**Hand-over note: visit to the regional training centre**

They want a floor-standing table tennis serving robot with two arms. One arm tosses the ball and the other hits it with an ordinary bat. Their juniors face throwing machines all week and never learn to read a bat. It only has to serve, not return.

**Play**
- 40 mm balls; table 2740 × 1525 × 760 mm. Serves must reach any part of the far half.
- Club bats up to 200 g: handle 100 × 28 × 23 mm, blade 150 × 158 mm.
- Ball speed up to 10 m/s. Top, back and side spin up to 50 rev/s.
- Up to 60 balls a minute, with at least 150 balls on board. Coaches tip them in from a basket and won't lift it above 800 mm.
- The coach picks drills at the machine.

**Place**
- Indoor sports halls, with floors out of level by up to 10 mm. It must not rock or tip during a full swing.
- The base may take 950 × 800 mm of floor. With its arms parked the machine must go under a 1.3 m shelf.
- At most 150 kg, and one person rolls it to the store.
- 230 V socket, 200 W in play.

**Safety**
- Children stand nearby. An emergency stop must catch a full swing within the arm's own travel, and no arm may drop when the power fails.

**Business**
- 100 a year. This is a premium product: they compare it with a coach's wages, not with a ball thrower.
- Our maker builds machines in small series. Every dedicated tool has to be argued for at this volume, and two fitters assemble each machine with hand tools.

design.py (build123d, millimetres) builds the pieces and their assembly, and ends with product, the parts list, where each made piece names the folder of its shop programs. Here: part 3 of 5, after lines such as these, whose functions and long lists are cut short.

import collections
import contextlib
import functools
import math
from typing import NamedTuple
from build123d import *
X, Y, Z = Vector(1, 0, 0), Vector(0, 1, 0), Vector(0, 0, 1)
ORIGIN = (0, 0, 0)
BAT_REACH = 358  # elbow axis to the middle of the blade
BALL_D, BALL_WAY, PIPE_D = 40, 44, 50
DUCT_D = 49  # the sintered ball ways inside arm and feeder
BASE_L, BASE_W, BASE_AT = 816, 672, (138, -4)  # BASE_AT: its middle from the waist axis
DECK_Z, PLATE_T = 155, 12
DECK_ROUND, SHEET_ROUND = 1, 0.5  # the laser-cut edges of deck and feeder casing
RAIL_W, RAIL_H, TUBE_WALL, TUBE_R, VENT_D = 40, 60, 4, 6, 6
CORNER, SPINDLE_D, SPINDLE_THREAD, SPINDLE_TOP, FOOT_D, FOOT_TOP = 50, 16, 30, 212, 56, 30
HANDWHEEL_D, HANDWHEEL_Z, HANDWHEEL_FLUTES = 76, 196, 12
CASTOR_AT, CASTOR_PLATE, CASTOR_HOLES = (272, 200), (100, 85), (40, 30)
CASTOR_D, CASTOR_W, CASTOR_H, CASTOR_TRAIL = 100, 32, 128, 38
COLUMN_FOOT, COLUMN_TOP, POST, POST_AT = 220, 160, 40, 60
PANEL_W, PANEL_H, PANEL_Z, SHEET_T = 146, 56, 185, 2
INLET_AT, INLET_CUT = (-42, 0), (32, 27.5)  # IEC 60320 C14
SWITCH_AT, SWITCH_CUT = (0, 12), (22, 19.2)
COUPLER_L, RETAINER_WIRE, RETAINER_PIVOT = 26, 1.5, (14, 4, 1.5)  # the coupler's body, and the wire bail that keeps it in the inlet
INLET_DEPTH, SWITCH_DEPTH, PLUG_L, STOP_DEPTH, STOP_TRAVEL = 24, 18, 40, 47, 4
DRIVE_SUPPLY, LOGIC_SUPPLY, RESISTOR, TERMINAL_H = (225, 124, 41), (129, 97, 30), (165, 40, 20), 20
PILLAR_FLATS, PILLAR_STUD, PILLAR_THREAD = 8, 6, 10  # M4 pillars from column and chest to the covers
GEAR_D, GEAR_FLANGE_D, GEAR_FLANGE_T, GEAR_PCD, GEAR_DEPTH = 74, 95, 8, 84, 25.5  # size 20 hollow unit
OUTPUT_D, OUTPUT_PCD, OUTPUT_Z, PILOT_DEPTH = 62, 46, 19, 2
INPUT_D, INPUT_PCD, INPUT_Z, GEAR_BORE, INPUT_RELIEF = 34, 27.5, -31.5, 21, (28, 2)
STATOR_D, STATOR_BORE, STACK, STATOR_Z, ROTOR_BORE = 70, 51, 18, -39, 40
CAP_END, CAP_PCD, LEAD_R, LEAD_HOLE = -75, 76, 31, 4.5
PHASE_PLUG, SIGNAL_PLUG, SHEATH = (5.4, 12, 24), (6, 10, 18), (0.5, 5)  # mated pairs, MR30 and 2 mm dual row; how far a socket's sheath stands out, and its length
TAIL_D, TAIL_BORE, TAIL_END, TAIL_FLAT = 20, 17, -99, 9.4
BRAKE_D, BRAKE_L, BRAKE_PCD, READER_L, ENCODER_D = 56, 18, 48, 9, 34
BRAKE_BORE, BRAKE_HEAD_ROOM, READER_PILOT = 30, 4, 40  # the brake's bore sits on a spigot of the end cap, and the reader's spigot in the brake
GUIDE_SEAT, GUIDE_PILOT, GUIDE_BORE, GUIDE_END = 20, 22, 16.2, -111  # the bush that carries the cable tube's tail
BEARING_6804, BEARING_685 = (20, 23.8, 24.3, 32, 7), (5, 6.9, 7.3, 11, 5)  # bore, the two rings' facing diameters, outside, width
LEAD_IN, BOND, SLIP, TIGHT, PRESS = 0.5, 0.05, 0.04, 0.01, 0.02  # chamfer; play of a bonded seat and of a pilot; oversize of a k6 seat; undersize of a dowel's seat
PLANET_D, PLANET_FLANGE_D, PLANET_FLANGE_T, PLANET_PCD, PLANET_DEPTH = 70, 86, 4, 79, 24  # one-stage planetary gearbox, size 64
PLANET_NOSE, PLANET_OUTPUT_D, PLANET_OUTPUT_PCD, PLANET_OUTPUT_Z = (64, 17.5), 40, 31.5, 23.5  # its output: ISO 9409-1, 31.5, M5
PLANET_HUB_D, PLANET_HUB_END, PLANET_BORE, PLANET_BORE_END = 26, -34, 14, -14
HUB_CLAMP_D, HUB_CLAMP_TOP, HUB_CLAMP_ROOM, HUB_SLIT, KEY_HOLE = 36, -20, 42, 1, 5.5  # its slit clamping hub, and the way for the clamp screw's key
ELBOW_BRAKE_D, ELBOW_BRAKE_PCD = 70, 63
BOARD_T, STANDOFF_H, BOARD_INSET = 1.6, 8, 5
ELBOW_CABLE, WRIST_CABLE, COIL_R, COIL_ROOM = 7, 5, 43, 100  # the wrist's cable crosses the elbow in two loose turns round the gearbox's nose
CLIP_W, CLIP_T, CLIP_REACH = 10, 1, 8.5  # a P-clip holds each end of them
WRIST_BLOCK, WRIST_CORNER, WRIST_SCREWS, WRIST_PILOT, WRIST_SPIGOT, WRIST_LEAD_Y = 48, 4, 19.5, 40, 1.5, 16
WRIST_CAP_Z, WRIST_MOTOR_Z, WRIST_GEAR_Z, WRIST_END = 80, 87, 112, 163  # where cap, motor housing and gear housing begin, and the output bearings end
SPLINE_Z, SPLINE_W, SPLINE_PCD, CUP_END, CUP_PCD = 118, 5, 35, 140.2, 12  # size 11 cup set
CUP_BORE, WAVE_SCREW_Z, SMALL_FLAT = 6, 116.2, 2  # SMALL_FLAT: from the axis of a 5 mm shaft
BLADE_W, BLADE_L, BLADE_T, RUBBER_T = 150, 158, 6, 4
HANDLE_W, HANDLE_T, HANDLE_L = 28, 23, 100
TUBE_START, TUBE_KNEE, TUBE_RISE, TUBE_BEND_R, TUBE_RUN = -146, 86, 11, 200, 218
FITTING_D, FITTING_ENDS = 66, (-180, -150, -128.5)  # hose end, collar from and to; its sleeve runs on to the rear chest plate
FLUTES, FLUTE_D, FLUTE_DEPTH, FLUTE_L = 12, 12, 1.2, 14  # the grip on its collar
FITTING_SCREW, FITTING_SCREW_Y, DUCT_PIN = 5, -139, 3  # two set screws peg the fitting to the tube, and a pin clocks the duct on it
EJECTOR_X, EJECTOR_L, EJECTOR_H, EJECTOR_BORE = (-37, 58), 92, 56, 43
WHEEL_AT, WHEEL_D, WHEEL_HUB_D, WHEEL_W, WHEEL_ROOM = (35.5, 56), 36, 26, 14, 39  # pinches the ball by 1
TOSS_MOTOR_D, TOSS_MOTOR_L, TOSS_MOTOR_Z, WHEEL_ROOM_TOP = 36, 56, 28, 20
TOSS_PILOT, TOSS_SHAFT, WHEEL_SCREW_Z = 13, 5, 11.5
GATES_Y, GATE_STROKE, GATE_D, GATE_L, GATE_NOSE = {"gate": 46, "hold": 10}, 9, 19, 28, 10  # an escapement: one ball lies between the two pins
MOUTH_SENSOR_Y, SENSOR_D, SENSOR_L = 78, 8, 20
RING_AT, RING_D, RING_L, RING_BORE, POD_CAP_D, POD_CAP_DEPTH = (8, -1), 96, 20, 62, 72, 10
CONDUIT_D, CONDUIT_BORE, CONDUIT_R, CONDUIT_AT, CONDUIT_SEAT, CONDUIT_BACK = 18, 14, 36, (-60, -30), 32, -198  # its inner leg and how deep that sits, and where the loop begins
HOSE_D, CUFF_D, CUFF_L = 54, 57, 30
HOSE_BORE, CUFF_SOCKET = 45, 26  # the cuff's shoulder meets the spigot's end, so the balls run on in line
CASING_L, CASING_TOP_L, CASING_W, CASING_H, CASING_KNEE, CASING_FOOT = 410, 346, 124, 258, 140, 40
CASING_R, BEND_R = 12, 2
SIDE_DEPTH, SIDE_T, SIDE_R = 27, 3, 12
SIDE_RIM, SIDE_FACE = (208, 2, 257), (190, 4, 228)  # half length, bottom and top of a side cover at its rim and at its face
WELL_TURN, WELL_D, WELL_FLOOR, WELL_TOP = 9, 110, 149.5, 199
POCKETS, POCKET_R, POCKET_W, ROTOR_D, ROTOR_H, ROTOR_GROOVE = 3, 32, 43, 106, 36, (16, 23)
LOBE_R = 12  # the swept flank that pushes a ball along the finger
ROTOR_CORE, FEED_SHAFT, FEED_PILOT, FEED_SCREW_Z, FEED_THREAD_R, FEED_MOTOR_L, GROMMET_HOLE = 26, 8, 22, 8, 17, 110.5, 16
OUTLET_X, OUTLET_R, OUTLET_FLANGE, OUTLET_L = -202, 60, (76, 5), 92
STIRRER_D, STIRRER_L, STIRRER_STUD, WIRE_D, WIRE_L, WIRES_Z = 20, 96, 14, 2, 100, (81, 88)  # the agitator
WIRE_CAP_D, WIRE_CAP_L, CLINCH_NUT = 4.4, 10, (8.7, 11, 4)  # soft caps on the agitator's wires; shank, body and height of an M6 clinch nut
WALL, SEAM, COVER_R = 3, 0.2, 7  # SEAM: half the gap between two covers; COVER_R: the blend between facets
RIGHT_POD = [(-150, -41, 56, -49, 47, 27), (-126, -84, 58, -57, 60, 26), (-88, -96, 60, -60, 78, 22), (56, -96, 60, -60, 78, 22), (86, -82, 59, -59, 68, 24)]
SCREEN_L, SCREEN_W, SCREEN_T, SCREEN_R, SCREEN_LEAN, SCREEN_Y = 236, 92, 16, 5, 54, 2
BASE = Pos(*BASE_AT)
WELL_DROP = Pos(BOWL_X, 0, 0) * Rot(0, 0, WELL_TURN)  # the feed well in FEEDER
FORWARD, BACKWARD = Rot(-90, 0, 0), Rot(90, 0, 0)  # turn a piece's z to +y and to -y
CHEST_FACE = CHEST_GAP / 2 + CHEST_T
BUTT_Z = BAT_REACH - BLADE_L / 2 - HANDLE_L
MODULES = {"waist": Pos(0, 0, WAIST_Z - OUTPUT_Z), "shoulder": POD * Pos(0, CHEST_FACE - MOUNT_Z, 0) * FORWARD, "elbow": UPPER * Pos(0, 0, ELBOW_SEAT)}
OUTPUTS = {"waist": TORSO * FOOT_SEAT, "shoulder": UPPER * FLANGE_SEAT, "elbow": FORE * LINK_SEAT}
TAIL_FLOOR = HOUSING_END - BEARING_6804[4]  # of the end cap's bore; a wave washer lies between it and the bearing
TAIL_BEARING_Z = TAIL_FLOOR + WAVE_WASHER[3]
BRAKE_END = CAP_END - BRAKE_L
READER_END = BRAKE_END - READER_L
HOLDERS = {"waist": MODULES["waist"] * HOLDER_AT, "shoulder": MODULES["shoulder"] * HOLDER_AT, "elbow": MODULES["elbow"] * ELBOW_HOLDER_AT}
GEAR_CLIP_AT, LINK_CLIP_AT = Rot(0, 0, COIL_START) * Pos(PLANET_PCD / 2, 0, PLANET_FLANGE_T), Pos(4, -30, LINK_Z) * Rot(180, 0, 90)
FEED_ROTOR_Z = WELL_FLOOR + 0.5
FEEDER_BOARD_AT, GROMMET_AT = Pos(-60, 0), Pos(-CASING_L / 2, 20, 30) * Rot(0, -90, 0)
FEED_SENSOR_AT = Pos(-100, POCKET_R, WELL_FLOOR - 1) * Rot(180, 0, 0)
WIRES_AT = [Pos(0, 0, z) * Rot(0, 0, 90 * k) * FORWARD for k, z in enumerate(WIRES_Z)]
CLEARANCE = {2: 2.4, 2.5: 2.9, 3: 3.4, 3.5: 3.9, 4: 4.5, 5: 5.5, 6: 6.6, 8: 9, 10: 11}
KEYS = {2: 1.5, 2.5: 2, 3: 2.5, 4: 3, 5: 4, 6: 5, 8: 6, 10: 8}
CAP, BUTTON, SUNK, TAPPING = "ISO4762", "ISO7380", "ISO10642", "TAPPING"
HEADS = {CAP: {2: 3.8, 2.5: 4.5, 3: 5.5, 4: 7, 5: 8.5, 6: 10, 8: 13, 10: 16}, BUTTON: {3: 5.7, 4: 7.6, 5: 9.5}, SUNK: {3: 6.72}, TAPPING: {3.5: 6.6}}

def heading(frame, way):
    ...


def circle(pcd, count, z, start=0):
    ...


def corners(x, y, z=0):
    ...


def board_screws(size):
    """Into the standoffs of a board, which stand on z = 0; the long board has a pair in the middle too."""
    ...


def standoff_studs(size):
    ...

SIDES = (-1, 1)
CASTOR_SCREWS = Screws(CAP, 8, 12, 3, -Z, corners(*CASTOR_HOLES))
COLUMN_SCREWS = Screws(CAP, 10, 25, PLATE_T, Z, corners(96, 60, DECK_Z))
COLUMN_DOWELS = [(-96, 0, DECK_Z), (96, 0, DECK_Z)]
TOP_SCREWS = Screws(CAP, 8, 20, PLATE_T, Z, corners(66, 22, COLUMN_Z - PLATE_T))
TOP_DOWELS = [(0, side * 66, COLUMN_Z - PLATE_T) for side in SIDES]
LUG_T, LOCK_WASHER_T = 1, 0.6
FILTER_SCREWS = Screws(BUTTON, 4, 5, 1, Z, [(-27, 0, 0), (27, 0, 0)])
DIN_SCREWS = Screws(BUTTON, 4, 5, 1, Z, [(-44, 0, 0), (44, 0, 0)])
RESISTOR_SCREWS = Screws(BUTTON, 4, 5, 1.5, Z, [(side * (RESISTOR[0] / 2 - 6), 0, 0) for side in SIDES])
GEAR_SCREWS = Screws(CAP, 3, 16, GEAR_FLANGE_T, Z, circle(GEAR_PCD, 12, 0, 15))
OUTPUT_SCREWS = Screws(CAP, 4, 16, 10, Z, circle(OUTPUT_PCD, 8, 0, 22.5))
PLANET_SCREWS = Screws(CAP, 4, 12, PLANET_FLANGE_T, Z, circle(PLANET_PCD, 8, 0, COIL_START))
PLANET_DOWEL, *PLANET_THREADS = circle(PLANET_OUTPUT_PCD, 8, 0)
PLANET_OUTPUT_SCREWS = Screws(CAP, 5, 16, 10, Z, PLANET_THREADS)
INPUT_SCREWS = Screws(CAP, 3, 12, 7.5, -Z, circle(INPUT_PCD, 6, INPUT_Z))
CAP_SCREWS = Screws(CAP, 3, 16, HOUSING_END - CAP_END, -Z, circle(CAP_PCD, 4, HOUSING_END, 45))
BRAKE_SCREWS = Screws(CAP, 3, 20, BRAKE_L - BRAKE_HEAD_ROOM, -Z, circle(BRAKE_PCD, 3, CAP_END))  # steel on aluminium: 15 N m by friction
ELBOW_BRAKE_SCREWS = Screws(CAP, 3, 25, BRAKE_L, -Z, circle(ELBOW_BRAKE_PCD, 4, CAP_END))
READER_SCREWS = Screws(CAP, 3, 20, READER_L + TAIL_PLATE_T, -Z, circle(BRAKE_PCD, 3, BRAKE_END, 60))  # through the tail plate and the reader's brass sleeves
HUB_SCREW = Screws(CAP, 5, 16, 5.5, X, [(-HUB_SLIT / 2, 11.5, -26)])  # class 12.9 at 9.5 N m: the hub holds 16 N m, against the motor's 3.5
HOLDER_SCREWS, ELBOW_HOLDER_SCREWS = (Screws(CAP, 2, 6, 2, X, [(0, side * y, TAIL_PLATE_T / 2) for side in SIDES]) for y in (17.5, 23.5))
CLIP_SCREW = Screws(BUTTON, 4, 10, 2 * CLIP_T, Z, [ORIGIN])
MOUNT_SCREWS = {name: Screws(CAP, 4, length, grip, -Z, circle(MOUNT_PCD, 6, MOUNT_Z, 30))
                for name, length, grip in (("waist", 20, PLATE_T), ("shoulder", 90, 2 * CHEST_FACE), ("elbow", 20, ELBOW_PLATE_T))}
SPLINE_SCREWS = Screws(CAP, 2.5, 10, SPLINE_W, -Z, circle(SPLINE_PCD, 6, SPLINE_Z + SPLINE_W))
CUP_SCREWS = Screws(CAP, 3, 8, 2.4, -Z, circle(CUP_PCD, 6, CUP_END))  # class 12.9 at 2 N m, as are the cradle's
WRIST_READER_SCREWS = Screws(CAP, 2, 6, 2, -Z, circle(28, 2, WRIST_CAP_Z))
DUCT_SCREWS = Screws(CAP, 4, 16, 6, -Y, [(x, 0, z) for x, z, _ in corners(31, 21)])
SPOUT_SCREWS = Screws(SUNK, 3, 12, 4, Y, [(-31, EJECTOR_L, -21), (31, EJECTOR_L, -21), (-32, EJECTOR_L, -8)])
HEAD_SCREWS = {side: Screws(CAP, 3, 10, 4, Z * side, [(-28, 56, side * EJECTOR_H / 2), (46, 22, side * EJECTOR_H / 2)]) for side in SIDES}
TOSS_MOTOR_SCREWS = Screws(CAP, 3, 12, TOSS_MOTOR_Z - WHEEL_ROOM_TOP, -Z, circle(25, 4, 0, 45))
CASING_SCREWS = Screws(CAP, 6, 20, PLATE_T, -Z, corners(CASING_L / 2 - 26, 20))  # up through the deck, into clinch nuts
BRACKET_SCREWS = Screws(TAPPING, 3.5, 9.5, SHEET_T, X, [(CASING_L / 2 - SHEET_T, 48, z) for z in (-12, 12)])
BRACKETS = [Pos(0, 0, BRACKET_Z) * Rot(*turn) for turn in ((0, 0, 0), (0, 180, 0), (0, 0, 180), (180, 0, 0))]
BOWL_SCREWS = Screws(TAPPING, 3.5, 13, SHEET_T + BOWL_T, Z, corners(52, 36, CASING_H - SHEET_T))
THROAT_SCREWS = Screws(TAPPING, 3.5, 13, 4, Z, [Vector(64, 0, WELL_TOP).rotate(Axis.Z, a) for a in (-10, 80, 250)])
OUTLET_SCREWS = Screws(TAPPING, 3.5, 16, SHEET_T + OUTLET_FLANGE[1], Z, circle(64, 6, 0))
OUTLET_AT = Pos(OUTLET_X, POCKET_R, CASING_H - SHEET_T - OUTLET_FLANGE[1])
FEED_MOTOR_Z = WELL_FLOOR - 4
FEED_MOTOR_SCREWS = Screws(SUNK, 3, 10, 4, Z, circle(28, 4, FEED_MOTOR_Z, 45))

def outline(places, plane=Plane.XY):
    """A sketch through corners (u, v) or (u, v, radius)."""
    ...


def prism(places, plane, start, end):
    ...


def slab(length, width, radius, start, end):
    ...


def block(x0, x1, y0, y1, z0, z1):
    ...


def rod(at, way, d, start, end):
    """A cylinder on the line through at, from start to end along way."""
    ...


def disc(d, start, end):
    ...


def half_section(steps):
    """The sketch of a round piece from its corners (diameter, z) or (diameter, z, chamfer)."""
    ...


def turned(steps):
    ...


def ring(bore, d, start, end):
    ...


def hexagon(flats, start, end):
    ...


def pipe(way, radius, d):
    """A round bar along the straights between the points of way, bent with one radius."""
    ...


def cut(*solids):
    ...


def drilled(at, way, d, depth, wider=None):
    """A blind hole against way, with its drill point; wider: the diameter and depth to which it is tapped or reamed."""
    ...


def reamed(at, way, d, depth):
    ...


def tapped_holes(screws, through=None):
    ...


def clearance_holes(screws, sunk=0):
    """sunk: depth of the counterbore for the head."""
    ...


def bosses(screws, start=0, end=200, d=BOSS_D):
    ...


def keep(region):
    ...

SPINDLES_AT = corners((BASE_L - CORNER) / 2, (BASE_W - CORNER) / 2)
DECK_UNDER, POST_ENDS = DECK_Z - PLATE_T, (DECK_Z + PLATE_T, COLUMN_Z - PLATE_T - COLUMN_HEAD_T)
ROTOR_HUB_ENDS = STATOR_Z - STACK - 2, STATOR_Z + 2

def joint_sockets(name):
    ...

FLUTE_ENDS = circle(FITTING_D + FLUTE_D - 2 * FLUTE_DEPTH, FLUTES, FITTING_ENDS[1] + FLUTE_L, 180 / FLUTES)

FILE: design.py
def make_hose_fitting():
    """Its sleeve stops on the rear chest plate, which sets the arm lengthwise; a dot on its collar points to the aim's scale."""
    (tip, collar, neck), end = FITTING_ENDS, -CHEST_FACE
    with BuildPart() as fitting:
        revolve(half_section([(BALL_WAY, tip, 1), (PIPE_D, tip, 1), (PIPE_D, collar), (FITTING_D, collar, 3), (FITTING_D, neck), (PIPE_D + 7, neck), (PIPE_D + 7, end, LEAD_IN),
                              (PIPE_D + 0.2, end, LEAD_IN), (PIPE_D + 0.2, TUBE_START), (BALL_WAY, TUBE_START)]))
        cut(rod(Z * FITTING_SCREW_Y, X, FITTING_SCREW, -FITTING_D, FITTING_D), drilled((0, -FITTING_D / 2, neck - 2.5), -Y, 1.5, 1))
        cut([rod(at, Z, FLUTE_D, -FLUTE_L - 1, 0) for at in FLUTE_ENDS])
    return fitting.part


def make_ejector_body():
    top = EJECTOR_H / 2
    with BuildPart() as body:
        add(block(*EJECTOR_X, 0, EJECTOR_L, -top, top))
        cut(rod(ORIGIN, Y, EJECTOR_BORE, 0, EJECTOR_L), rod(WHEEL_AT, Z, WHEEL_ROOM, -top, WHEEL_ROOM_TOP), rod(WHEEL_AT, Z, TOSS_PILOT, 0, top))
        cut([rod((0, y), Z, GATE_NOSE, 0, top) for y in GATES_Y.values()], rod((0, MOUTH_SENSOR_Y), Z, SENSOR_D, 0, top))  # M10 x 1 and M8 x 1
        cut(rod((*WHEEL_AT, WHEEL_SCREW_Z), X, 7, 0, WHEEL_ROOM))  # for the key of the wheel's set screw
        clearance_holes(TOSS_MOTOR_SCREWS.moved(Pos(*WHEEL_AT, TOSS_MOTOR_Z)))
        for screws in (DUCT_SCREWS, SPOUT_SCREWS, *HEAD_SCREWS.values()):
            tapped_holes(screws)
    return body.part


def make_wheel_hub():
    half, top = WHEEL_W / 2, WHEEL_ROOM_TOP - 4
    with BuildPart() as hub:
        revolve(half_section([(TOSS_SHAFT, -half), (WHEEL_HUB_D, -half, LEAD_IN), (WHEEL_HUB_D, half), (14, half), (14, top, LEAD_IN), (TOSS_SHAFT, top, 0.3)]))
        cut(rod((0, 0, WHEEL_SCREW_Z), X, 3, 0, WHEEL_HUB_D))
    return hub.part


# ---------------------------------------------------------------- feeder
def casing_line(inset):
    """Half of the casing's bent strip, on its outside (0) or its inside (SHEET_T)."""
    lean = math.atan2((CASING_L - CASING_TOP_L) / 2, CASING_H - CASING_KNEE)
    end, radius = CASING_L / 2 - inset, BEND_R + SHEET_T - inset
    return [(CASING_L / 2 - CASING_FOOT, inset), (end, inset, radius), (end, CASING_KNEE - inset * math.tan(lean / 2), radius),
            (CASING_TOP_L / 2 - inset * math.tan(math.pi / 4 - lean / 2), CASING_H - inset, CASING_R - inset)]


def make_feeder_casing():
    outside, inside = (half + [(-x, *rest) for x, *rest in half[::-1]] for half in (casing_line(0), casing_line(SHEET_T)))
    with BuildPart() as casing:
        add(prism(outside + inside[::-1], Plane.XZ, -CASING_W / 2, CASING_W / 2))
        fillet([edge for edge in casing.edges() if abs((edge @ 0.5).Y) > CASING_W / 2 - 0.01 or abs(abs((edge @ 0.5).X) - CASING_L / 2 + CASING_FOOT) < 0.01], SHEET_ROUND)
        cut(WELL_DROP * disc(WELL_D, WELL_TOP, CASING_H), WELL_DROP * OUTLET_AT * disc(PIPE_D + 0.5, 0, OUTLET_L), GROMMET_AT * disc(GROMMET_HOLE, -SHEET_T, 0))
        cut(bosses(CASING_SCREWS, -SHEET_T, 0, CLINCH_NUT[0]))
        for screws in (BOWL_SCREWS.moved(WELL_DROP), OUTLET_SCREWS.moved(WELL_DROP * OUTLET_AT), *[BRACKET_SCREWS.moved(at) for at in BRACKETS]):
            clearance_holes(screws)
    return casing.part


def make_side_bracket():
    wall, face, pad = CASING_L / 2 - SHEET_T, CASING_W / 2 + SEAM + SIDE_DEPTH - SIDE_T, SIDE_FACE[0] - SIDE_R - 2
    with BuildPart() as bracket:
        extrude(outline([(wall, 42), (wall, 56, 3), (pad, face - 7, 3), (pad, face), (pad - 26, face), (pad - 26, face - WALL), (pad - 10, face - WALL, 3),
                         (wall - 12, 60, 3), (wall - 12, 42, 2)]), 18, both=True)
        tapped_holes(BRACKET_SCREWS)
    return bracket.part


def make_feed_channel():
    level, top = WELL_FLOOR + BALL_WAY / 2 - 0.5, OUTLET_AT.position.Z
    way = [(0, POCKET_R, level), (OUTLET_X, POCKET_R, level), (OUTLET_X, POCKET_R, top)]
    edge = POCKET_R - BALL_WAY / 2 - 0.5
    finger = [(-15, edge), (-WELL_D / 2 - 1, edge), (-WELL_D / 2, -14), (-15, edge - 4)]
    with BuildPart() as channel:
        add([disc(WELL_D + 2 * WALL, FEED_MOTOR_Z, WELL_TOP), OUTLET_AT * disc(OUTLET_FLANGE[0], -12, 0)])
        add(pipe(way, OUTLET_R, DUCT_D))
        add([*bosses(THROAT_SCREWS, -13, 0, 15), FEED_SENSOR_AT * disc(SENSOR_D + 6, 0, 10)])
        cut(disc(WELL_D, WELL_FLOOR, WELL_TOP), pipe(way, OUTLET_R, BALL_WAY), disc(FEED_PILOT + 0.3, FEED_MOTOR_Z, WELL_FLOOR), FEED_SENSOR_AT * disc(SENSOR_D + 0.3, -5, 10))
        cut(rod((0, 0, FEED_ROTOR_Z + FEED_SCREW_Z), X, 8, 0, WELL_D))  # for the key of the rotor's set screw
        add(prism(finger, Plane.XY, FEED_ROTOR_Z + ROTOR_GROOVE[0] + 1, FEED_ROTOR_Z + ROTOR_GROOVE[1] - 1))  # the finger that strips the pockets
        clearance_holes(FEED_MOTOR_SCREWS)
        for screws in (THROAT_SCREWS, OUTLET_SCREWS.moved(OUTLET_AT)):
            tapped_holes(screws)
    return channel.part


def make_feed_throat():
    top = CASING_H - SHEET_T
    with BuildPart() as throat:
        add([disc(WELL_D + 2 * WALL, WELL_TOP, top), *bosses(THROAT_SCREWS, 0, THROAT_SCREWS.grip, 15), *bosses(BOWL_SCREWS, -13, 0, 14)])
        cut(disc(WELL_D, WELL_TOP, top))
        add(ring(STIRRER_D + 3, WELL_D + WALL, WELL_TOP, WELL_TOP + WALL) & block(-WELL_D, 10, 0, WELL_D, 0, top))  # the roof that keeps other balls from the exit
        clearance_holes(THROAT_SCREWS)
        tapped_holes(BOWL_SCREWS)
    return throat.part


def lobe_flank():
    """Centre and ends of the arc that sweeps back from the pocket on +x to the rotor's rim, tangent to both."""
    out, apart, pocket = ROTOR_D / 2 - LOBE_R, POCKET_W / 2 + LOBE_R, X * POCKET_R
    centre = X.rotate(Axis.Z, -math.degrees(math.acos((POCKET_R ** 2 + out ** 2 - apart ** 2) / (2 * POCKET_R * out)))) * out
    return centre, centre + (pocket - centre).normalized() * LOBE_R, centre.normalized() * ROTOR_D / 2


def make_feed_rotor():
    """Its swept flanks push a ball within 21 degrees of the finger's line, so the stripper locks only at a friction of 0.68."""
    (low, high), (_, root, tip) = ROTOR_GROOVE, lobe_flank()
    with BuildSketch() as corner:
        with BuildLine():
            RadiusArc(root, tip, LOBE_R)
            Polyline(tip, tip * 2, X * ROTOR_D, X * POCKET_R, root)
        make_face()
    with BuildPart() as rotor:
        with BuildSketch():
            Circle(ROTOR_D / 2)
            with PolarLocations(POCKET_R + POCKET_W / 2, POCKETS, 180):
                SlotCenterToCenter(POCKET_W, POCKET_W, mode=Mode.SUBTRACT)
            with PolarLocations(0, POCKETS, 180):
                add(corner.sketch, mode=Mode.SUBTRACT)
        extrude(amount=ROTOR_H)
        cut(ring(ROTOR_CORE, ROTOR_D + 1, low, high), reamed(ORIGIN, -Z, FEED_SHAFT, low), disc(5, low, ROTOR_H), disc(6, ROTOR_H - STIRRER_STUD - 1.5, ROTOR_H))
        cut(rod(Z * FEED_SCREW_Z, X, 4, 0, FEED_THREAD_R), rod(Z * FEED_SCREW_Z, X, CLEARANCE[4], FEED_THREAD_R, ROTOR_D))  # for the set screw
    return rotor.part


def make_stirrer_post():
    with BuildPart() as post:  # M6 stud
        revolve(half_section([(0, -STIRRER_STUD), (6, -STIRRER_STUD, LEAD_IN), (6, -2), (4.6, -2), (4.6, 0), (STIRRER_D, 0), (STIRRER_D, STIRRER_L, 4), (0, STIRRER_L)]))
        cut([at * disc(WIRE_D + 0.1, -STIRRER_D, STIRRER_D) for at in WIRES_AT])
    return post.part


def make_stirrer_wire():
    with BuildPart() as wire:
        Cylinder(WIRE_D / 2, WIRE_L)
    return wire.part


def make_outlet_pipe():
    flange, thick = OUTLET_FLANGE
    with BuildPart() as outlet:
        revolve(half_section([(BALL_WAY, 0, 1), (flange, 0), (flange, thick), (PIPE_D, thick), (PIPE_D, OUTLET_L, 1), (BALL_WAY, OUTLET_L)]))
        clearance_holes(OUTLET_SCREWS)
    return outlet.part


# ---------------------------------------------------------------- standard parts
def make_screw(kind, d, length):
    head, tip = HEADS[kind][d], [(0, -length), (d, -length, min(0.12 * d, 0.6))]
    top, section = {CAP: (d, [*tip, (d, 0), (head, 0), (head, d, 0.1 * d)]),
                    BUTTON: (0.55 * d, [*tip, (d, 0), (head, 0), (head, 0.08 * d), (0.9 * head, 0.22 * d), (0.7 * head, 0.42 * d), (0.42 * head, 0.55 * d)]),
                    SUNK: (0, [*tip, (d, (d - head) / 2), (head, 0)]),
                    TAPPING: (2.9, [(0, -length), (0.7, -length), (d, 2.8 - length), (d, 0), (head, 0), (head, 1.7), (4.5, 2.9)])}[kind]
    with BuildPart() as screw:
        revolve(half_section([*section, (0, top)]))
        if kind == TAPPING:
            cut(block(-1.8, 1.8, -0.4, 0.4, top - 1.6, top), block(-0.4, 0.4, -1.8, 1.8, top - 1.6, top))
        else:
            cut(hexagon(KEYS[d] if kind == CAP else 0.62 * d, top - (0.55 if kind == CAP else 0.35) * d, top))
    return screw.part


def make_set_screw(d, length):
    with BuildPart() as screw:
        revolve(half_section([(0, -length), (d, -length, min(0.12 * d, 0.6)), (d, 0), (0, 0)]))
        cut(hexagon(d / 2, -0.4 * length, 0))
    return screw.part


def make_dowel(d, length):
    with BuildPart() as dowel:
        revolve(half_section([(0, 0), (d, 0, 0.1 * d), (d, length, 0.1 * d), (0, length)]))
    return dowel.part


def make_nut(d, flats, height):
    with BuildPart() as nut:
        add(hexagon(flats, 0, height))
        Hole(d / 2)
    return nut.part


def make_ring_nut(d, outside, height, slots):
    with BuildPart() as nut:
        revolve(half_section([(d, 0), (outside, 0), (outside, height - 0.8), (d + 3.5, height), (d, height)]))
        with PolarLocations(outside / 2, slots):
            Box(3, 3, 2 * height, mode=Mode.SUBTRACT)
    return nut.part


def make_sleeve(bore, d, length):
    """A bearing ring, magnet ring or tyre."""
    with BuildPart() as sleeve:
        add(ring(bore, d, 0, length))
    return sleeve.part


def make_wave_washer(bore, d, sheet, height):
    """Three waves, at its working height."""
    swing = (height - sheet) / 2
    rims = [Edge.make_spline([p + Z * swing * math.cos(3 * math.atan2(p.Y, p.X)) for p in circle(size, 36, swing)], periodic=True) for size in (bore, d)]
    with BuildPart() as washer:
        extrude(Face.make_surface_from_curves(*rims), sheet, Z)
    return washer.part


def make_clinch_nut():
    shank, body, height = CLINCH_NUT
    with BuildPart() as nut:
        add([ring(CASING_SCREWS.d, body, 0, height), ring(CASING_SCREWS.d, shank, -0.9, 0)])
    return nut.part


CLIP_EYE = Vector(CLIP_REACH, 0, WRIST_CABLE / 2 + CLIP_T)


def make_cable_clip():
    half = CLIP_W / 2
    with BuildPart() as clip:
        add([disc(CLIP_W, 0, CLIP_SCREW.grip), block(0, CLIP_REACH, -half, half, 0, CLIP_SCREW.grip), rod(CLIP_EYE, Y, WRIST_CABLE + 2 * CLIP_T, -half, half)])
        cut(rod(CLIP_EYE, Y, WRIST_CABLE, -half, half))
        clearance_holes(CLIP_SCREW)
    return clip.part


def make_wire_cap():
    with BuildPart() as cap:
        revolve(outline([(0, 0), (WIRE_D / 2 + 0.02, 0), (WIRE_D / 2 + 0.02, -WIRE_CAP_L), (WIRE_CAP_D / 2, -WIRE_CAP_L), (WIRE_CAP_D / 2, 2, 1.8), (0, 2)], Plane.XZ))
    return cap.part


def make_standoff():
    with BuildPart() as standoff:
        add([hexagon(5.5, 0, STANDOFF_H), disc(3, -6, 0)])
        cut(disc(3, STANDOFF_H - 6, STANDOFF_H))
    return standoff.part


def make_pillar(length):
    with BuildPart() as pillar:
        add([hexagon(PILLAR_FLATS, 0, length), disc(4, -PILLAR_STUD, 0)])
        cut(disc(4, length - PILLAR_THREAD, length))
    return pillar.part


def make_levelling_spindle():
    with BuildPart() as spindle:
        revolve(half_section([(0, 0), (FOOT_D, 0, 1), (FOOT_D, 12, 3), (28, 20), (SPINDLE_D, 20), (SPINDLE_D, SPINDLE_TOP, 1), (0, SPINDLE_TOP)]))
        add(hexagon(22, 20, FOOT_TOP))
    return spindle.part


def make_handwheel():
    depth = SPINDLE_TOP - HANDWHEEL_Z
    with BuildPart() as wheel:
        revolve(outline([(SPINDLE_D / 2, 0), (16, 0), (18, 8), (HANDWHEEL_D / 2, 10, 5), (HANDWHEEL_D / 2, 26, 6), (26, 26, 4), (22, 20), (14, 20), (13, 24, 2),
                         (0, 24), (0, depth + 1), (SPINDLE_D / 2, depth + 1)], Plane.XZ))
        with PolarLocations(HANDWHEEL_D / 2 + 4.5, HANDWHEEL_FLUTES):
            Cylinder(7, 60, mode=Mode.SUBTRACT)
        rib = prism([(12, 19.5), (28, 19.5), (28, 25), (12, 21.5)], Plane.XZ, -1, 1)
        with PolarLocations(0, HANDWHEEL_FLUTES, 180 / HANDWHEEL_FLUTES):
            add(rib)
    return wheel.part


CASTOR_AXLE = (-CASTOR_TRAIL, 0, CASTOR_D / 2 - CASTOR_H)

def make_castor_plate():
    with BuildPart() as plate:
        add(slab(*CASTOR_PLATE, 7.5, -CASTOR_SCREWS.grip, 0))
        revolve(half_section([(0, -3), (46, -3), (59, -7.9), (12, -7.9), (12, -15.6), (18, -15.6), (12, -18.6), (0, -18.6)]))  # ball race and king pin
        clearance_holes(CASTOR_SCREWS)
    return plate.part


def make_castor_fork():
    x, _, z = CASTOR_AXLE
    with BuildPart() as fork:
        extrude(outline([(32, -13), (32, -23), (x + 2, z - 16, 10), (x - 17, z - 9, 10), (-32, -13)], Plane.XZ), 24.5, both=True)
        cut(block(-99, 99, -22, 22, -CASTOR_H, -15.5))
        revolve(half_section([(0, -8), (59, -8), (64, -13), (0, -13)]))
        cut(disc(12.2, -20, 0))
        add([rod(CASTOR_AXLE, Y, 10, -32, 32), *[Pos(CASTOR_AXLE) * turn * hexagon(16, 24.5, 31) for turn in (FORWARD, BACKWARD)]])
    return fork.part


def make_castor_wheel():
    half = [(5.1, 21.8), (11, 21.8), (11, 6), (33, 6), (33, CASTOR_W / 2), (CASTOR_D / 2, CASTOR_W / 2, 5)]
    with BuildPart() as wheel:
        revolve(outline(half + [(r, -z, *rest) for r, z, *rest in half[::-1]], Plane.XZ))
    return wheel.part


# ---------------------------------------------------------------- bought drive parts
def make_reducer_case():
    with BuildPart() as case:
        revolve(half_section([(26.1, -GEAR_DEPTH), (GEAR_D - 0.03, -GEAR_DEPTH, LEAD_IN), (GEAR_D - 0.03, 0), (GEAR_FLANGE_D, 0), (GEAR_FLANGE_D, GEAR_FLANGE_T, LEAD_IN),
                              (GEAR_D, GEAR_FLANGE_T), (GEAR_D, OUTPUT_Z - 3, LEAD_IN), (OUTPUT_D + 0.1, OUTPUT_Z - 3), (OUTPUT_D + 0.1, -8), (26.1, -8)]))
        clearance_holes(GEAR_SCREWS)
    return case.part


def make_reducer_output():
    """Its face is z = 0."""
    with BuildPart() as output:
        revolve(half_section([(26.1, -7.95 - OUTPUT_Z), (OUTPUT_D - 0.03, -7.95 - OUTPUT_Z), (OUTPUT_D - 0.03, 0, LEAD_IN), (26.1, 0)]))
        tapped_holes(OUTPUT_SCREWS, 8)
    return output.part


def make_reducer_input():
    with BuildPart() as shaft:
        revolve(half_section([(GEAR_BORE, INPUT_Z), (INPUT_D - 0.03, INPUT_Z, LEAD_IN), (INPUT_D - 0.03, -GEAR_DEPTH - 0.05), (26, -GEAR_DEPTH - 0.05), (26, OUTPUT_Z + 1), (GEAR_BORE, OUTPUT_Z + 1)]))
        tapped_holes(INPUT_SCREWS, 5.5)
    return shaft.part


def make_elbow_reducer_case():
    nose, top = PLANET_NOSE
    with BuildPart() as case:
        revolve(half_section([(PLANET_HUB_D + 0.1, -PLANET_DEPTH), (PLANET_D - 0.03, -PLANET_DEPTH, LEAD_IN), (PLANET_D - 0.03, 0), (PLANET_FLANGE_D, 0), (PLANET_FLANGE_D, PLANET_FLANGE_T),
                              (nose, PLANET_FLANGE_T), (nose, top, 2), (PLANET_OUTPUT_D + 0.1, top), (PLANET_OUTPUT_D + 0.1, -8), (PLANET_HUB_D + 0.1, -8)]))
        cut(disc(HUB_CLAMP_ROOM, -PLANET_DEPTH, HUB_CLAMP_TOP + 1), bosses(HUB_SCREW, d=10))
        clearance_holes(PLANET_SCREWS)
    return case.part


def make_elbow_reducer_output():
    """Its face is z = 0."""
    end = -7.95 - PLANET_OUTPUT_Z
    with BuildPart() as output:
        revolve(half_section([(0, end), (PLANET_OUTPUT_D - 0.03, end), (PLANET_OUTPUT_D - 0.03, 0, LEAD_IN), (20, 0), (20, -4), (0, -4)]))
        tapped_holes(PLANET_OUTPUT_SCREWS, 8)
        cut(rod(PLANET_DOWEL, Z, 5.01, -6, 0))
    return output.part


def make_elbow_reducer_input():
    with BuildPart() as hub:
        revolve(half_section([(0, -8), (PLANET_HUB_D, -8), (PLANET_HUB_D, HUB_CLAMP_TOP), (HUB_CLAMP_D, HUB_CLAMP_TOP), (HUB_CLAMP_D, PLANET_HUB_END, LEAD_IN),
                              (PLANET_BORE, PLANET_HUB_END, LEAD_IN), (PLANET_BORE, PLANET_BORE_END), (0, PLANET_BORE_END)]))
        cut(block(-HUB_SLIT / 2, HUB_SLIT / 2, 0, HUB_CLAMP_D, PLANET_HUB_END, HUB_CLAMP_TOP), block(-HUB_SLIT / 2, HUB_CLAMP_D, -HUB_CLAMP_D, HUB_CLAMP_D, HUB_CLAMP_TOP, HUB_CLAMP_TOP + HUB_SLIT))
        clearance_holes(HUB_SCREW, HUB_CLAMP_D)
        tapped_holes(HUB_SCREW, HUB_CLAMP_D)
    return hub.part


def make_stator(d, bore, stack, overhang):
    """The stack stands on z = 0, with twelve coil ends at either side."""
    with BuildPart() as stator:
        add(ring(bore + 1, d - 4, -overhang, stack + overhang))
        with PolarLocations(d / 2, 12, 15):
            Box(d / 2, 1, 4 * stack, mode=Mode.SUBTRACT)
        add(ring(bore, d, 0, stack))
    return stator.part


def brake_body(d, screws):
    with BuildPart() as brake:
        revolve(half_section([(BRAKE_BORE, CAP_END, LEAD_IN), (d, CAP_END), (d, BRAKE_END), (READER_PILOT, BRAKE_END, LEAD_IN), (READER_PILOT, BRAKE_END + PILOT_DEPTH),
                              (BRAKE_BORE, BRAKE_END + PILOT_DEPTH)]))
        cut(ring(d - 2, d, CAP_END - 6, CAP_END - 3))
        clearance_holes(screws, BRAKE_L - screws.grip)
        tapped_holes(READER_SCREWS, 8)
    return brake.part


def make_brake_body():
    return brake_body(BRAKE_D, BRAKE_SCREWS)


def make_elbow_brake_body():
    return brake_body(ELBOW_BRAKE_D, ELBOW_BRAKE_SCREWS)


def make_brake_hub():
    ends = BRAKE_END + 1, CAP_END - PILOT_DEPTH - 0.5
    with BuildPart() as hub:
        add(disc(BRAKE_BORE - 0.2, *ends))
        cut(disc(TAIL_D, *ends) - block(TAIL_FLAT + 0.02, TAIL_D, -TAIL_D, TAIL_D, *ends))
    return hub.part


def make_encoder_reader():
    spigot, nose = READER_PILOT - SLIP, BRAKE_END + PILOT_DEPTH - 0.2
    with BuildPart() as reader:
        revolve(half_section([(ENCODER_D + 1, nose), (spigot, nose, 0.3), (spigot, BRAKE_END), (BRAKE_D, BRAKE_END), (BRAKE_D, READER_END, LEAD_IN), (GUIDE_PILOT, READER_END),
                              (GUIDE_PILOT, TAIL_END - 0.5), (ENCODER_D + 1, TAIL_END - 0.5)]))
        clearance_holes(READER_SCREWS)
    return reader.part


def make_connector(width, length, height):
    """A keyed socket in its sheath, with its plug in it."""
    rim, sheath = SHEATH
    with BuildPart() as pair:
        add([slab(width + 2 * rim, length + 2 * rim, 1, 0, sheath), slab(width, length, 1, 0, 0.6 * height)])
        add([slab(width - 1.2, length - 1.2, 1, 0, height), slab(width, length, 2, 0.6 * height + 0.5, height)])
    return pair.part


def make_circular_spline():
    with BuildPart() as spline:
        revolve(half_section([(28, SPLINE_Z), (WRIST_PILOT - 0.02, SPLINE_Z), (WRIST_PILOT - 0.02, SPLINE_Z + SPLINE_W, 0.4), (28, SPLINE_Z + SPLINE_W)]))
        clearance_holes(SPLINE_SCREWS)
    return spline.part


def make_flexspline():
    with BuildPart() as cup:
        revolve(half_section([(26.9, SPLINE_Z), (27.75, SPLINE_Z), (27.75, CUP_END - 0.2, 1.2), (17.5, CUP_END - 0.2), (17.5, CUP_END), (CUP_BORE, CUP_END),
                              (CUP_BORE, CUP_END - CUP_SCREWS.grip), (17.5, CUP_END - CUP_SCREWS.grip), (17.5, CUP_END - 0.6), (26.9, CUP_END - 0.6, 1)]))
        clearance_holes(CUP_SCREWS)
    return cup.part


def make_wave_generator():
    with BuildPart() as generator:
        add([ring(BEARING_685[0], 26.6, SPLINE_Z + 0.3, SPLINE_Z + SPLINE_W), ring(BEARING_685[0], 12.5, SPLINE_Z - 3.6, SPLINE_Z + SPLINE_W)])
        cut(ring(21.4, 24.4, SPLINE_Z, SPLINE_Z + 1.5), rod((0, 0, WAVE_SCREW_Z), X, 2, 0, 7))
    return generator.part


def make_wrist_encoder():
    with BuildPart() as reader:
        add([slab(34, 16, 4, WRIST_CAP_Z - WRIST_READER_SCREWS.grip, WRIST_CAP_Z), slab(20, 16, 2, WRIST_CAP_Z - 6, WRIST_CAP_Z)])
        cut(disc(8, WRIST_CAP_Z - 2, WRIST_CAP_Z))
        clearance_holes(WRIST_READER_SCREWS)
    return reader.part


def make_encoder_magnet():
    with BuildPart() as magnet:
        add(disc(6, 0, 3))
    return magnet.part


def make_toss_motor():
    with BuildPart() as motor:
        revolve(half_section([(TOSS_SHAFT + 0.05, -2), (TOSS_PILOT - SLIP, -2, 0.3), (TOSS_PILOT - SLIP, 0), (TOSS_MOTOR_D, 0, LEAD_IN), (TOSS_MOTOR_D, TOSS_MOTOR_L, 1.5), (24, TOSS_MOTOR_L),
                              (22, TOSS_MOTOR_L - 2), (12, TOSS_MOTOR_L - 2), (11, TOSS_MOTOR_L), (0, TOSS_MOTOR_L), (0, 20), (TOSS_SHAFT + 0.05, 20)]))
        tapped_holes(TOSS_MOTOR_SCREWS, 5.5)
    return motor.part


def make_toss_shaft():
    end = -TOSS_MOTOR_Z - WHEEL_W / 2
    with BuildPart() as shaft:
        add(disc(TOSS_SHAFT - 0.02, end, 20))
        cut(block(SMALL_FLAT, 9, -9, 9, end, -10))
    return shaft.part


def make_gate_solenoid():
    with BuildPart() as coil:
        revolve(half_section([(4.1, -6), (GATE_NOSE, -6, LEAD_IN), (GATE_NOSE, 0), (GATE_D, 0), (GATE_D, GATE_L, 1), (0, GATE_L), (0, 14 + GATE_STROKE), (8.1, 14 + GATE_STROKE), (8.1, 2), (4.1, 2)]))
    return coil.part


def make_gate_plunger():
    tip = (EJECTOR_BORE - EJECTOR_H) / 2 - GATE_STROKE
    with BuildPart() as plunger:
        revolve(half_section([(0, tip), (4, tip, 1), (4, 2), (8, 2), (8, 14), (0, 14)]))
    return plunger.part


def make_light_sensor():
    with BuildPart() as sensor:
        add([disc(SENSOR_D, 0, SENSOR_L - 7), hexagon(10, SENSOR_L - 7, SENSOR_L)])
    return sensor.part


def make_feed_motor():
    with BuildPart() as motor:
        revolve(half_section([(FEED_SHAFT + 0.05, 2.5), (FEED_PILOT, 2.5, 0.3), (FEED_PILOT, 0), (36, 0, LEAD_IN), (36, -41), (35, -41), (35, -98), (32, -98), (32, -FEED_MOTOR_L, 1),
                              (0, -FEED_MOTOR_L), (0, -12), (FEED_SHAFT + 0.05, -12)]))
        tapped_holes(FEED_MOTOR_SCREWS.moved(Pos(0, 0, -FEED_MOTOR_Z)), 7.5)
    return motor.part


def make_feed_shaft():
    with BuildPart() as shaft:
        add(disc(FEED_SHAFT - 0.02, -12, 20))
        cut(block(FEED_SHAFT / 2 - 1, 9, -9, 9, 5, 20))
    return shaft.part


# ---------------------------------------------------------------- bought electrical parts
def make_power_supply(length, width, height, screws):
    with BuildPart() as supply:
        add(block(-length / 2, length / 2, -width / 2, width / 2, 0, height))
        cut(block(length / 2 - 14, length, 2 - width / 2, width, 8, height))
        add(block(length / 2 - 13, length / 2 - 1, -36, 36, 8, TERMINAL_H))  # screw terminals
        with Locations((-10, 0, height)), GridLocations(10, width / 2.4, length // 14, 2):
            Box(4, width / 3, 2, mode=Mode.SUBTRACT)
        tapped_holes(screws, 5)
    return supply.part


def make_mains_filter():
    with BuildPart() as case:
        add([slab(64, 16, 5, 0, FILTER_SCREWS.grip), slab(42, 34, 3, 0, 26)])
        clearance_holes(FILTER_SCREWS)
    return case.part


def make_din_rail():
    """EN 60715, 35 x 7.5."""
    half = [(13.5, 0), (13.5, 6.5), (17.5, 6.5), (17.5, 7.5), (12.5, 7.5), (12.5, 1)]
    with BuildPart() as rail:
        extrude(outline(half + [(-y, z) for y, z in half[::-1]], Plane.YZ), 50, both=True)
        clearance_holes(DIN_SCREWS)
    return rail.part


def make_rail_unit(width, height, depth):
    """A relay or contactor whose foot clips behind the rail's lips."""
    half = [(17.5, 7.5), (17.5, 6.5), (17, 6.5), (18, 4), (height / 2, 4), (height / 2, depth - 18), (height / 2 - 12, depth - 18), (height / 2 - 12, depth, 2)]
    with BuildPart() as unit:
        extrude(outline(half + [(-y, *rest) for y, *rest in half[::-1]], Plane.YZ), width / 2, both=True)
    return unit.part


def make_braking_resistor():
    length, width, height = RESISTOR
    with BuildPart() as resistor:
        add(slab(length, width, 2, 0, RESISTOR_SCREWS.grip))
        extrude(outline([(-width / 2, 0), (width / 2, 0), (width / 2, height, 3), (-width / 2, height, 3)], Plane.YZ), length / 2 - 12, both=True)
        clearance_holes(RESISTOR_SCREWS)
    return resistor.part


def make_earth_lug():
    with BuildPart() as lug:
        add([disc(10, 0, LUG_T), block(0, 10, -2, 2, 0, LUG_T), rod((0, 0, 2.6), X, 5, 8, 18)])
        cut(disc(5.3, 0, 2))
    return lug.part


def snap_in_body(size, depth, rim):
    """A panel part on z = 0: its bezel, its body and the two barbs behind the sheet."""
    length, width = size[0] - 0.1, size[1] - 0.1
    barb = [(length / 2 + 0.5, -SHEET_T), (length / 2 - 0.5, -SHEET_T - 6)]
    return [slab(length + 3, width + 3, 1.5, 0, rim), slab(length, width, 1, -depth, 0), prism(barb + [(-x, z) for x, z in barb[::-1]], Plane.XZ, -4, 4)]


def coupler_outline(grow):
    return [(x + math.copysign(grow, x), y + 4 + math.copysign(grow, y)) for x, y in ((-11.5, -7.7), (11.5, -7.7), (11.5, 3), (7, 7.7), (-7, 7.7), (-11.5, 3))]


def make_mains_inlet():
    x, y, z = RETAINER_PIVOT
    with BuildPart() as inlet:
        add(snap_in_body(INLET_CUT, INLET_DEPTH, 3))
        cut(prism(coupler_outline(0), Plane.XY, -14, 3), block(-11, 11, -12, -7, 2, 3))
        cut([rod((side * x, y, z), X * side, RETAINER_WIRE + 0.1, 0, 5) for side in SIDES])
    return inlet.part


def make_cord_retainer():
    (x, y, z), reach = RETAINER_PIVOT, INLET_CUT[0] / 2 + 4
    half = [(x, y, z), (reach, y, z), (reach, y + 8.5, COUPLER_L + RETAINER_WIRE / 2)]
    return pipe(half + [(-x, y, z) for x, y, z in half[::-1]], 2, RETAINER_WIRE)


def make_mains_plug():
    with BuildPart() as plug:
        add([prism(coupler_outline(PRESS), Plane.XY, -14, 3), prism(coupler_outline(2), Plane.XY, 3, COUPLER_L), Pos(0, 4) * turned([(0, COUPLER_L), (15, COUPLER_L), (9, PLUG_L), (0, PLUG_L)])])
    return plug.part


def make_switch_housing():
    with BuildPart() as housing:
        add(snap_in_body(SWITCH_CUT, SWITCH_DEPTH, 2))
        cut(block(-9.5, 9.5, -7.6, 7.6, -6, 2), rod(ORIGIN, Y, 2.1, -9, 9))
    return housing.part


def make_switch_rocker():
    with BuildPart() as rocker:
        extrude(outline([(-8, -2), (8, -2), (8.5, 3, 0.5), (0, 4), (-7, 7, 0.5)], Plane.XZ), 7.5, both=True)
        add(rod(ORIGIN, Y, 2, -8.9, 8.9))
    return rocker.part


def make_round_socket():
    """GX16; the panel's back is z = 0."""
    with BuildPart() as socket:
        revolve(half_section([(0, -12), (10, -12), (10, -7.5), (16, -7.5), (16, -2.5), (19, -2.5), (19, 0), (16, 0), (16, 11.5), (13.2, 11.5), (13.2, 1), (0, 1)]))
    return socket.part


def make_round_plug():
    with BuildPart() as plug:
        revolve(half_section([(0, 1.5), (12.9, 1.5), (12.9, 11.5), (16, 11.5), (16, 4.5), (19, 4.5, LEAD_IN), (19, 15, LEAD_IN), (15, 15), (17, 19), (17, 30), (12, 33), (12, PLUG_L), (0, PLUG_L)]))
    return plug.part


def make_stop_body():
    with BuildPart() as body:
        revolve(half_section([(0, -14), (22, -14), (22, 0), (30, 0), (30, 14, 1.2), (18.2, 14), (18.2, 4), (0, 4)]))
    return body.part


def make_stop_head():
    with BuildPart() as head:
        revolve(outline([(0, 4 + STOP_TRAVEL), (9, 4 + STOP_TRAVEL), (9, 25), (20, 25, 1.5), (20, 39, 7), (0, 39)], Plane.XZ))
    return head.part


def make_stop_contacts():
    with BuildPart() as contacts:
        add([slab(30, 30, 2, -20, -14), *[block(side * 0.2, side * 10, -19, 19, -STOP_DEPTH, -20) for side in SIDES]])
    return contacts.part


def make_grommet(hole, bore, panel):
    rim = hole + 3
    with BuildPart() as grommet:
        revolve(half_section([(bore, 2), (rim, 2, 1), (rim, 0), (hole, 0), (hole, -panel), (rim, -panel), (rim, -panel - 2, 1), (bore, -panel - 2)]))
    return grommet.part


def make_screen_case():
    with BuildPart() as case:
        Box(SCREEN_W, SCREEN_L, SCREEN_T)
        fillet(case.edges(), SCREEN_R)
        cut(make_screen_glass())
    return case.part


def make_screen_glass():
    with BuildPart() as glass:
        Box(SCREEN_W, SCREEN_L, SCREEN_T)
        fillet(glass.edges(), SCREEN_R)
        keep(block(-SCREEN_W, SCREEN_W, 8 - SCREEN_L / 2, SCREEN_L / 2 - 8, 0, SCREEN_T))
    return glass.part


# ---------------------------------------------------------------- hoses, bat and balls
CONDUIT_WAY = [(CONDUIT_AT[0], RIGHT_POD[0][0] + CONDUIT_SEAT, CONDUIT_AT[1]), (CONDUIT_AT[0], CONDUIT_BACK - CONDUIT_R, CONDUIT_AT[1]),
               (RING_AT[0], CONDUIT_BACK - CONDUIT_R, RING_AT[1]), (RING_AT[0], RIGHT_POD[0][0] - 10, RING_AT[1])]


def make_conduit():
    with BuildPart() as conduit:
        add(pipe(CONDUIT_WAY, CONDUIT_R, CONDUIT_D - 0.1))
        cut(pipe(CONDUIT_WAY, CONDUIT_R, CONDUIT_BORE))
    return conduit.part


def make_hose_cuff():
    socket = PIPE_D - 0.5
    with BuildPart() as cuff:
        revolve(half_section([(socket, 0), (CUFF_D, 0), (CUFF_D, CUFF_L), (HOSE_BORE, CUFF_L), (HOSE_BORE, CUFF_SOCKET), (socket, CUFF_SOCKET)]))
    return cuff.part


def make_hose_clip():
    with BuildPart() as clip:
        add([ring(CUFF_D, CUFF_D + 1.4, -4.5, 4.5), block(CUFF_D / 2 + 0.2, CUFF_D / 2 + 8, -8, 8, -5, 5), Pos(CUFF_D / 2 + 4.5, 0) * FORWARD * hexagon(6, 8, 14)])
    return clip.part


def blade_face(start, end):
    with BuildPart() as sheet:
        with BuildSketch(Plane.XZ.offset(start)), Locations((0, BAT_REACH)):
            Ellipse(BLADE_W / 2, BLADE_L / 2)
        extrude(amount=end - start)
    return sheet.part


def make_bat_blade():
    neck = BUTT_Z + HANDLE_L
    with BuildPart() as blade:
        add(slab(HANDLE_W, HANDLE_T, 7, BUTT_Z, neck + 8))
        keep(prism([(-20, BUTT_Z), (20, BUTT_Z), (20, neck - 30), (BLADE_T / 2, neck + 8), (-BLADE_T / 2, neck + 8), (-20, neck - 30)], Plane.YZ, -20, 20))
        add([blade_face(-BLADE_T / 2, BLADE_T / 2), prism([(-12, neck - 18), (12, neck - 18), (48, neck + 20), (-48, neck + 20)], Plane.XZ, -BLADE_T / 2, BLADE_T / 2)])
    return blade.part


def make_bat_rubber():
    with BuildPart() as rubber:
        add(blade_face(BLADE_T / 2, BLADE_T / 2 + RUBBER_T))
        split(bisect_by=Plane.XY.offset(BUTT_Z + HANDLE_L + 8))
    return rubber.part


def make_ball():
    with BuildPart() as ball:
        Sphere(BALL_D / 2)
    return ball.part


# ---------------------------------------------------------------- assembly: each call below is one step of the order
PLACES, BODIES, JOINS, ORDER = collections.defaultdict(list), collections.defaultdict(list), [], []
FASTENERS, BENCHES = {}, [ORDER]
SCREW_NAMES = {CAP: "Cap screw", BUTTON: "Button screw", SUNK: "Countersunk screw", TAPPING: "Tapping screw"}


def last(piece):
    return f"{piece}-{len(PLACES[piece])}"


def copy(piece, body, place):
    PLACES[piece].append(place)
    BODIES[body].append(last(piece))
    return last(piece)


def step(copies, frame, *moves):
    """moves: from their place outward, in frame."""
    moves = [heading(frame, move) for move in moves]
    way = {"path": moves} if len(moves) > 1 else {"from": moves[0].normalized(), "travel": round(moves[0].length)} if moves else {}
    BENCHES[-1].append({"put": copies, **way})


def put(piece, body, frame, *moves, at=(Pos(),), **joins):
    """Copies of a piece at places in frame. joins: a kind of join, and the piece whose last copy they are joined to."""
    copies = [copy(piece, body, frame * place) for place in at]
    step(copies, frame, *moves)
    JOINS.extend([name, last(other), kind] for name in copies for kind, other in joins.items())
    return copies


@contextlib.contextmanager
def aside(name, frame, *moves):
    """A group that is built on a bench of its own and then goes in as one."""
    BENCHES.append([])
    yield
    ORDER.append({"group": name, "steps": BENCHES.pop()})
    step(["@" + name], frame, *moves)


def fastener(name, standard, size):
    FASTENERS[f"{name} {size}"] = {"bought": f"{standard} {size}"}
    return f"{name} {size}"


def screw_in(screws, body, frame, *further):
    piece = fastener(SCREW_NAMES[screws.kind], screws.kind, f"{'' if screws.kind == TAPPING else 'M'}{screws.d}x{screws.length}")
    put(piece, body, frame, screws.way * (screws.length + 3), *further, at=[Plane(Vector(p) + screws.way * screws.grip, z_dir=screws.way).location for p in screws.at])


def set_screws(d, length, body, frame, tips, way, sunk=0):
    put(fastener("Set screw", "ISO4026", f"M{d}x{length}"), body, frame, way * (length + sunk + 3), at=[Plane(Vector(p) + way * length, z_dir=way).location for p in tips])


def dowels(d, length, body, frame, places, way, seat):
    """Pressed half way into seat."""
    put(fastener("Dowel", "ISO2338", f"{d}x{length}"), body, frame, way * length, at=[Plane(Vector(p) - way * length / 2, z_dir=way).location for p in places], press=seat)


def bearing(size, inner, outer, place, move):
    step([copy(f"Bearing {size} inner ring", inner, place), copy(f"Bearing {size} outer ring", outer, place)], place, move)


def mount_board(piece, size, body, frame):
    put("Standoff", body, frame, Z * 10, at=[Pos(p) for p in standoff_studs(size).at])
    put(piece, body, frame * Pos(0, 0, STANDOFF_H), Z * 20)
    screw_in(board_screws(size), body, frame)


def fit_hose_end(body, frame, spigot):
    """z runs from the spigot's end toward the hose."""
    put("Hose cuff", body, frame * Pos(0, 0, -CUFF_SOCKET), Z * CUFF_L, press=spigot)  # the soft cuff is stretched on and held by its clip
    put("Hose clip", body, frame * Pos(0, 0, -12), Z * CUFF_L, clamp="Hose cuff")


CASTORS = [BASE * Pos(p) * Rot(0, 0, 90) for p in corners(*CASTOR_AT, DECK_UNDER - PLATE_T)]


def build_base():
    low = DECK_UNDER - RAIL_H
    put("Deck", "frame", BASE)
    posts = put("Corner post", "frame", BASE, Z * -20, at=[Pos(x, y, low) for x, y, _ in SPINDLES_AT], weld="Deck")
    long = put("Long rail", "frame", BASE, Z * -70, at=[Pos(0, side * (BASE_W - RAIL_W) / 2, low + RAIL_H / 2) for side in SIDES], weld="Deck")
    short = put("Short rail", "frame", BASE, Z * -70, at=[Pos(side * (BASE_L - RAIL_W) / 2, 0, low + RAIL_H / 2) * Rot(0, 0, 90) for side in SIDES], weld="Deck")
    for k, (castor, corner) in enumerate(zip(CASTORS, SPINDLES_AT)):
        JOINS.extend([rail, posts[k], "weld"] for rail in (long[k % 2], short[k // 2]))
        pad, spindle = castor * Rot(0, 0, -90), f"spindle {k + 1}"
        put("Castor pad", "frame", pad, Z * -70, weld="Deck")
        step([copy("Castor plate", "frame", pad), copy("Castor fork", f"fork {k + 1}", castor), copy("Castor wheel", f"wheel {k + 1}", castor * Pos(CASTOR_AXLE) * FORWARD)], pad, Z * -60)
        screw_in(CASTOR_SCREWS, "frame", pad)
        put("Levelling spindle", spindle, BASE * Pos(corner), Z * -140)
        put(fastener("Thin nut", "ISO4035", "M16"), spindle, BASE * Pos(corner) * Pos(0, 0, HANDWHEEL_Z - 8), Z * 30)
        put("Handwheel", spindle, BASE * Pos(corner) * Pos(0, 0, HANDWHEEL_Z), Z * 30)
    dowels(8, 20, "frame", Pos(), COLUMN_DOWELS, Z, "Deck")
    with aside("column", Pos(), Z * 30):
        put("Column foot", "frame", Pos())
        posts = put("Column post", "frame", Pos(), Z * 20, at=[Pos(x, y) * Rot(0, 0, 180 * (y > 0)) for x, y, _ in corners(POST_AT, POST_AT)], weld="Column foot")
        put("Column head", "frame", Pos(), Z * 20)
        JOINS.extend([last("Column head"), post, "weld"] for post in posts)
        dowels(8, 20, "frame", Pos(), TOP_DOWELS, Z, "Column head")
    screw_in(COLUMN_SCREWS, "frame", Pos())


def fit_plugs(name, body, holder, screws):
    """The wired sockets go on the module's tail, and pass the barrel's bore with it; the harness is plugged in before the covers go on."""
    frame = HOLDERS[name]
    for piece, (_, at) in zip(("Phase connector", "Signal connector"), joint_sockets(name)):
        put(piece, body, frame * at, X * 20)
    put(holder, body, frame, X * 20)
    screw_in(screws, body, frame)


def fit_reducer(name, body, moves):
    frame, title = MODULES[name], name.title() + " reducer"
    step([copy(title + " case", body, frame), copy(title + " output", moves, OUTPUTS[name]), copy(title + " input", name + " rotor", frame)], frame)


def fit_motor(name, body, shaft, housing, cap):
    frame, rotor = MODULES[name], name + " rotor"
    put("Motor rotor", rotor, frame * Pos(0, 0, ROTOR_HUB_ENDS[0]), Z * -70, glue=shaft)
    bearing(6804, rotor, body, frame * Pos(0, 0, TAIL_BEARING_Z), Z * -40)
    JOINS.append([last("Bearing 6804 inner ring"), last(shaft), "press"])
    with aside(name + " stator", frame, Z * -110):
        put(housing, body, frame)
        put("Motor stator", body, frame * Pos(0, 0, STATOR_Z - STACK), Z * -40, glue=housing)
    put("Wave washer 32", body, frame * Pos(0, 0, TAIL_FLOOR), Z * -40)
    put(cap, body, frame, Z * -40)
    screw_in(CAP_SCREWS, body, frame)


def fit_encoder(name, body, shaft):
    put("Encoder ring", name + " rotor", MODULES[name] * Pos(0, 0, TAIL_END), Z * -10, glue=shaft)
    put("Encoder reader", body, MODULES[name], Z * -10)


def build_module(name, body, moves):
    frame, rotor = MODULES[name], name + " rotor"
    with aside(name + " module", frame, Z * 100):
        fit_reducer(name, body, moves)
        put("Rotor shaft", rotor, frame, Z * -10)
        screw_in(INPUT_SCREWS, rotor, frame)
        fit_motor(name, body, "Rotor shaft", "Joint housing", "Joint end cap")
        screw_in(GEAR_SCREWS, body, frame)
        step([copy("Brake body", body, frame), copy("Brake hub", rotor, frame)], frame, Z * -30)
        screw_in(BRAKE_SCREWS, body, frame)
        fit_encoder(name, body, "Rotor shaft")
        with aside(name + " tail", frame, Z * -10):
            put("Tail plate", body, frame)
            put("Tube guide", body, frame, Z * 15, press="Tail plate")
        screw_in(READER_SCREWS, body, frame)
        fit_plugs(name, body, "Plug holder", HOLDER_SCREWS)


def build_elbow_module():
    frame, body, rotor = MODULES["elbow"], "upper arm", "elbow rotor"
    with aside("elbow module", frame, Z * 100):
        fit_reducer("elbow", body, "forearm")
        put("Elbow rotor shaft", rotor, frame, Z * -25, clamp="Elbow reducer input")
        screw_in(HUB_SCREW, rotor, frame)
        fit_motor("elbow", body, "Elbow rotor shaft", "Elbow housing", "Elbow end cap")
        screw_in(PLANET_SCREWS._replace(at=PLANET_SCREWS.at[1:]), body, frame)
        put("Cable clip", body, frame * GEAR_CLIP_AT, Z * 25)
        screw_in(PLANET_SCREWS._replace(kind=BUTTON, grip=PLANET_FLANGE_T + CLIP_SCREW.grip, at=PLANET_SCREWS.at[:1]), body, frame)
        step([copy("Elbow brake body", body, frame), copy("Elbow brake hub", rotor, frame)], frame, Z * -30)
        screw_in(ELBOW_BRAKE_SCREWS, body, frame)
        fit_encoder("elbow", body, "Elbow rotor shaft")
        put("Tail plate", body, frame, Z * -10)
        screw_in(READER_SCREWS, body, frame)
        fit_plugs("elbow", body, "Elbow plug holder", ELBOW_HOLDER_SCREWS)
    screw_in(MOUNT_SCREWS["elbow"], body, frame)


def build_waist():
    with aside("waist", Pos(), Z * 100):
        put("Column top", "frame", Pos())
        build_module("waist", "frame", "torso")
        screw_in(MOUNT_SCREWS["waist"], "frame", MODULES["waist"])
    screw_in(TOP_SCREWS, "frame", Pos())
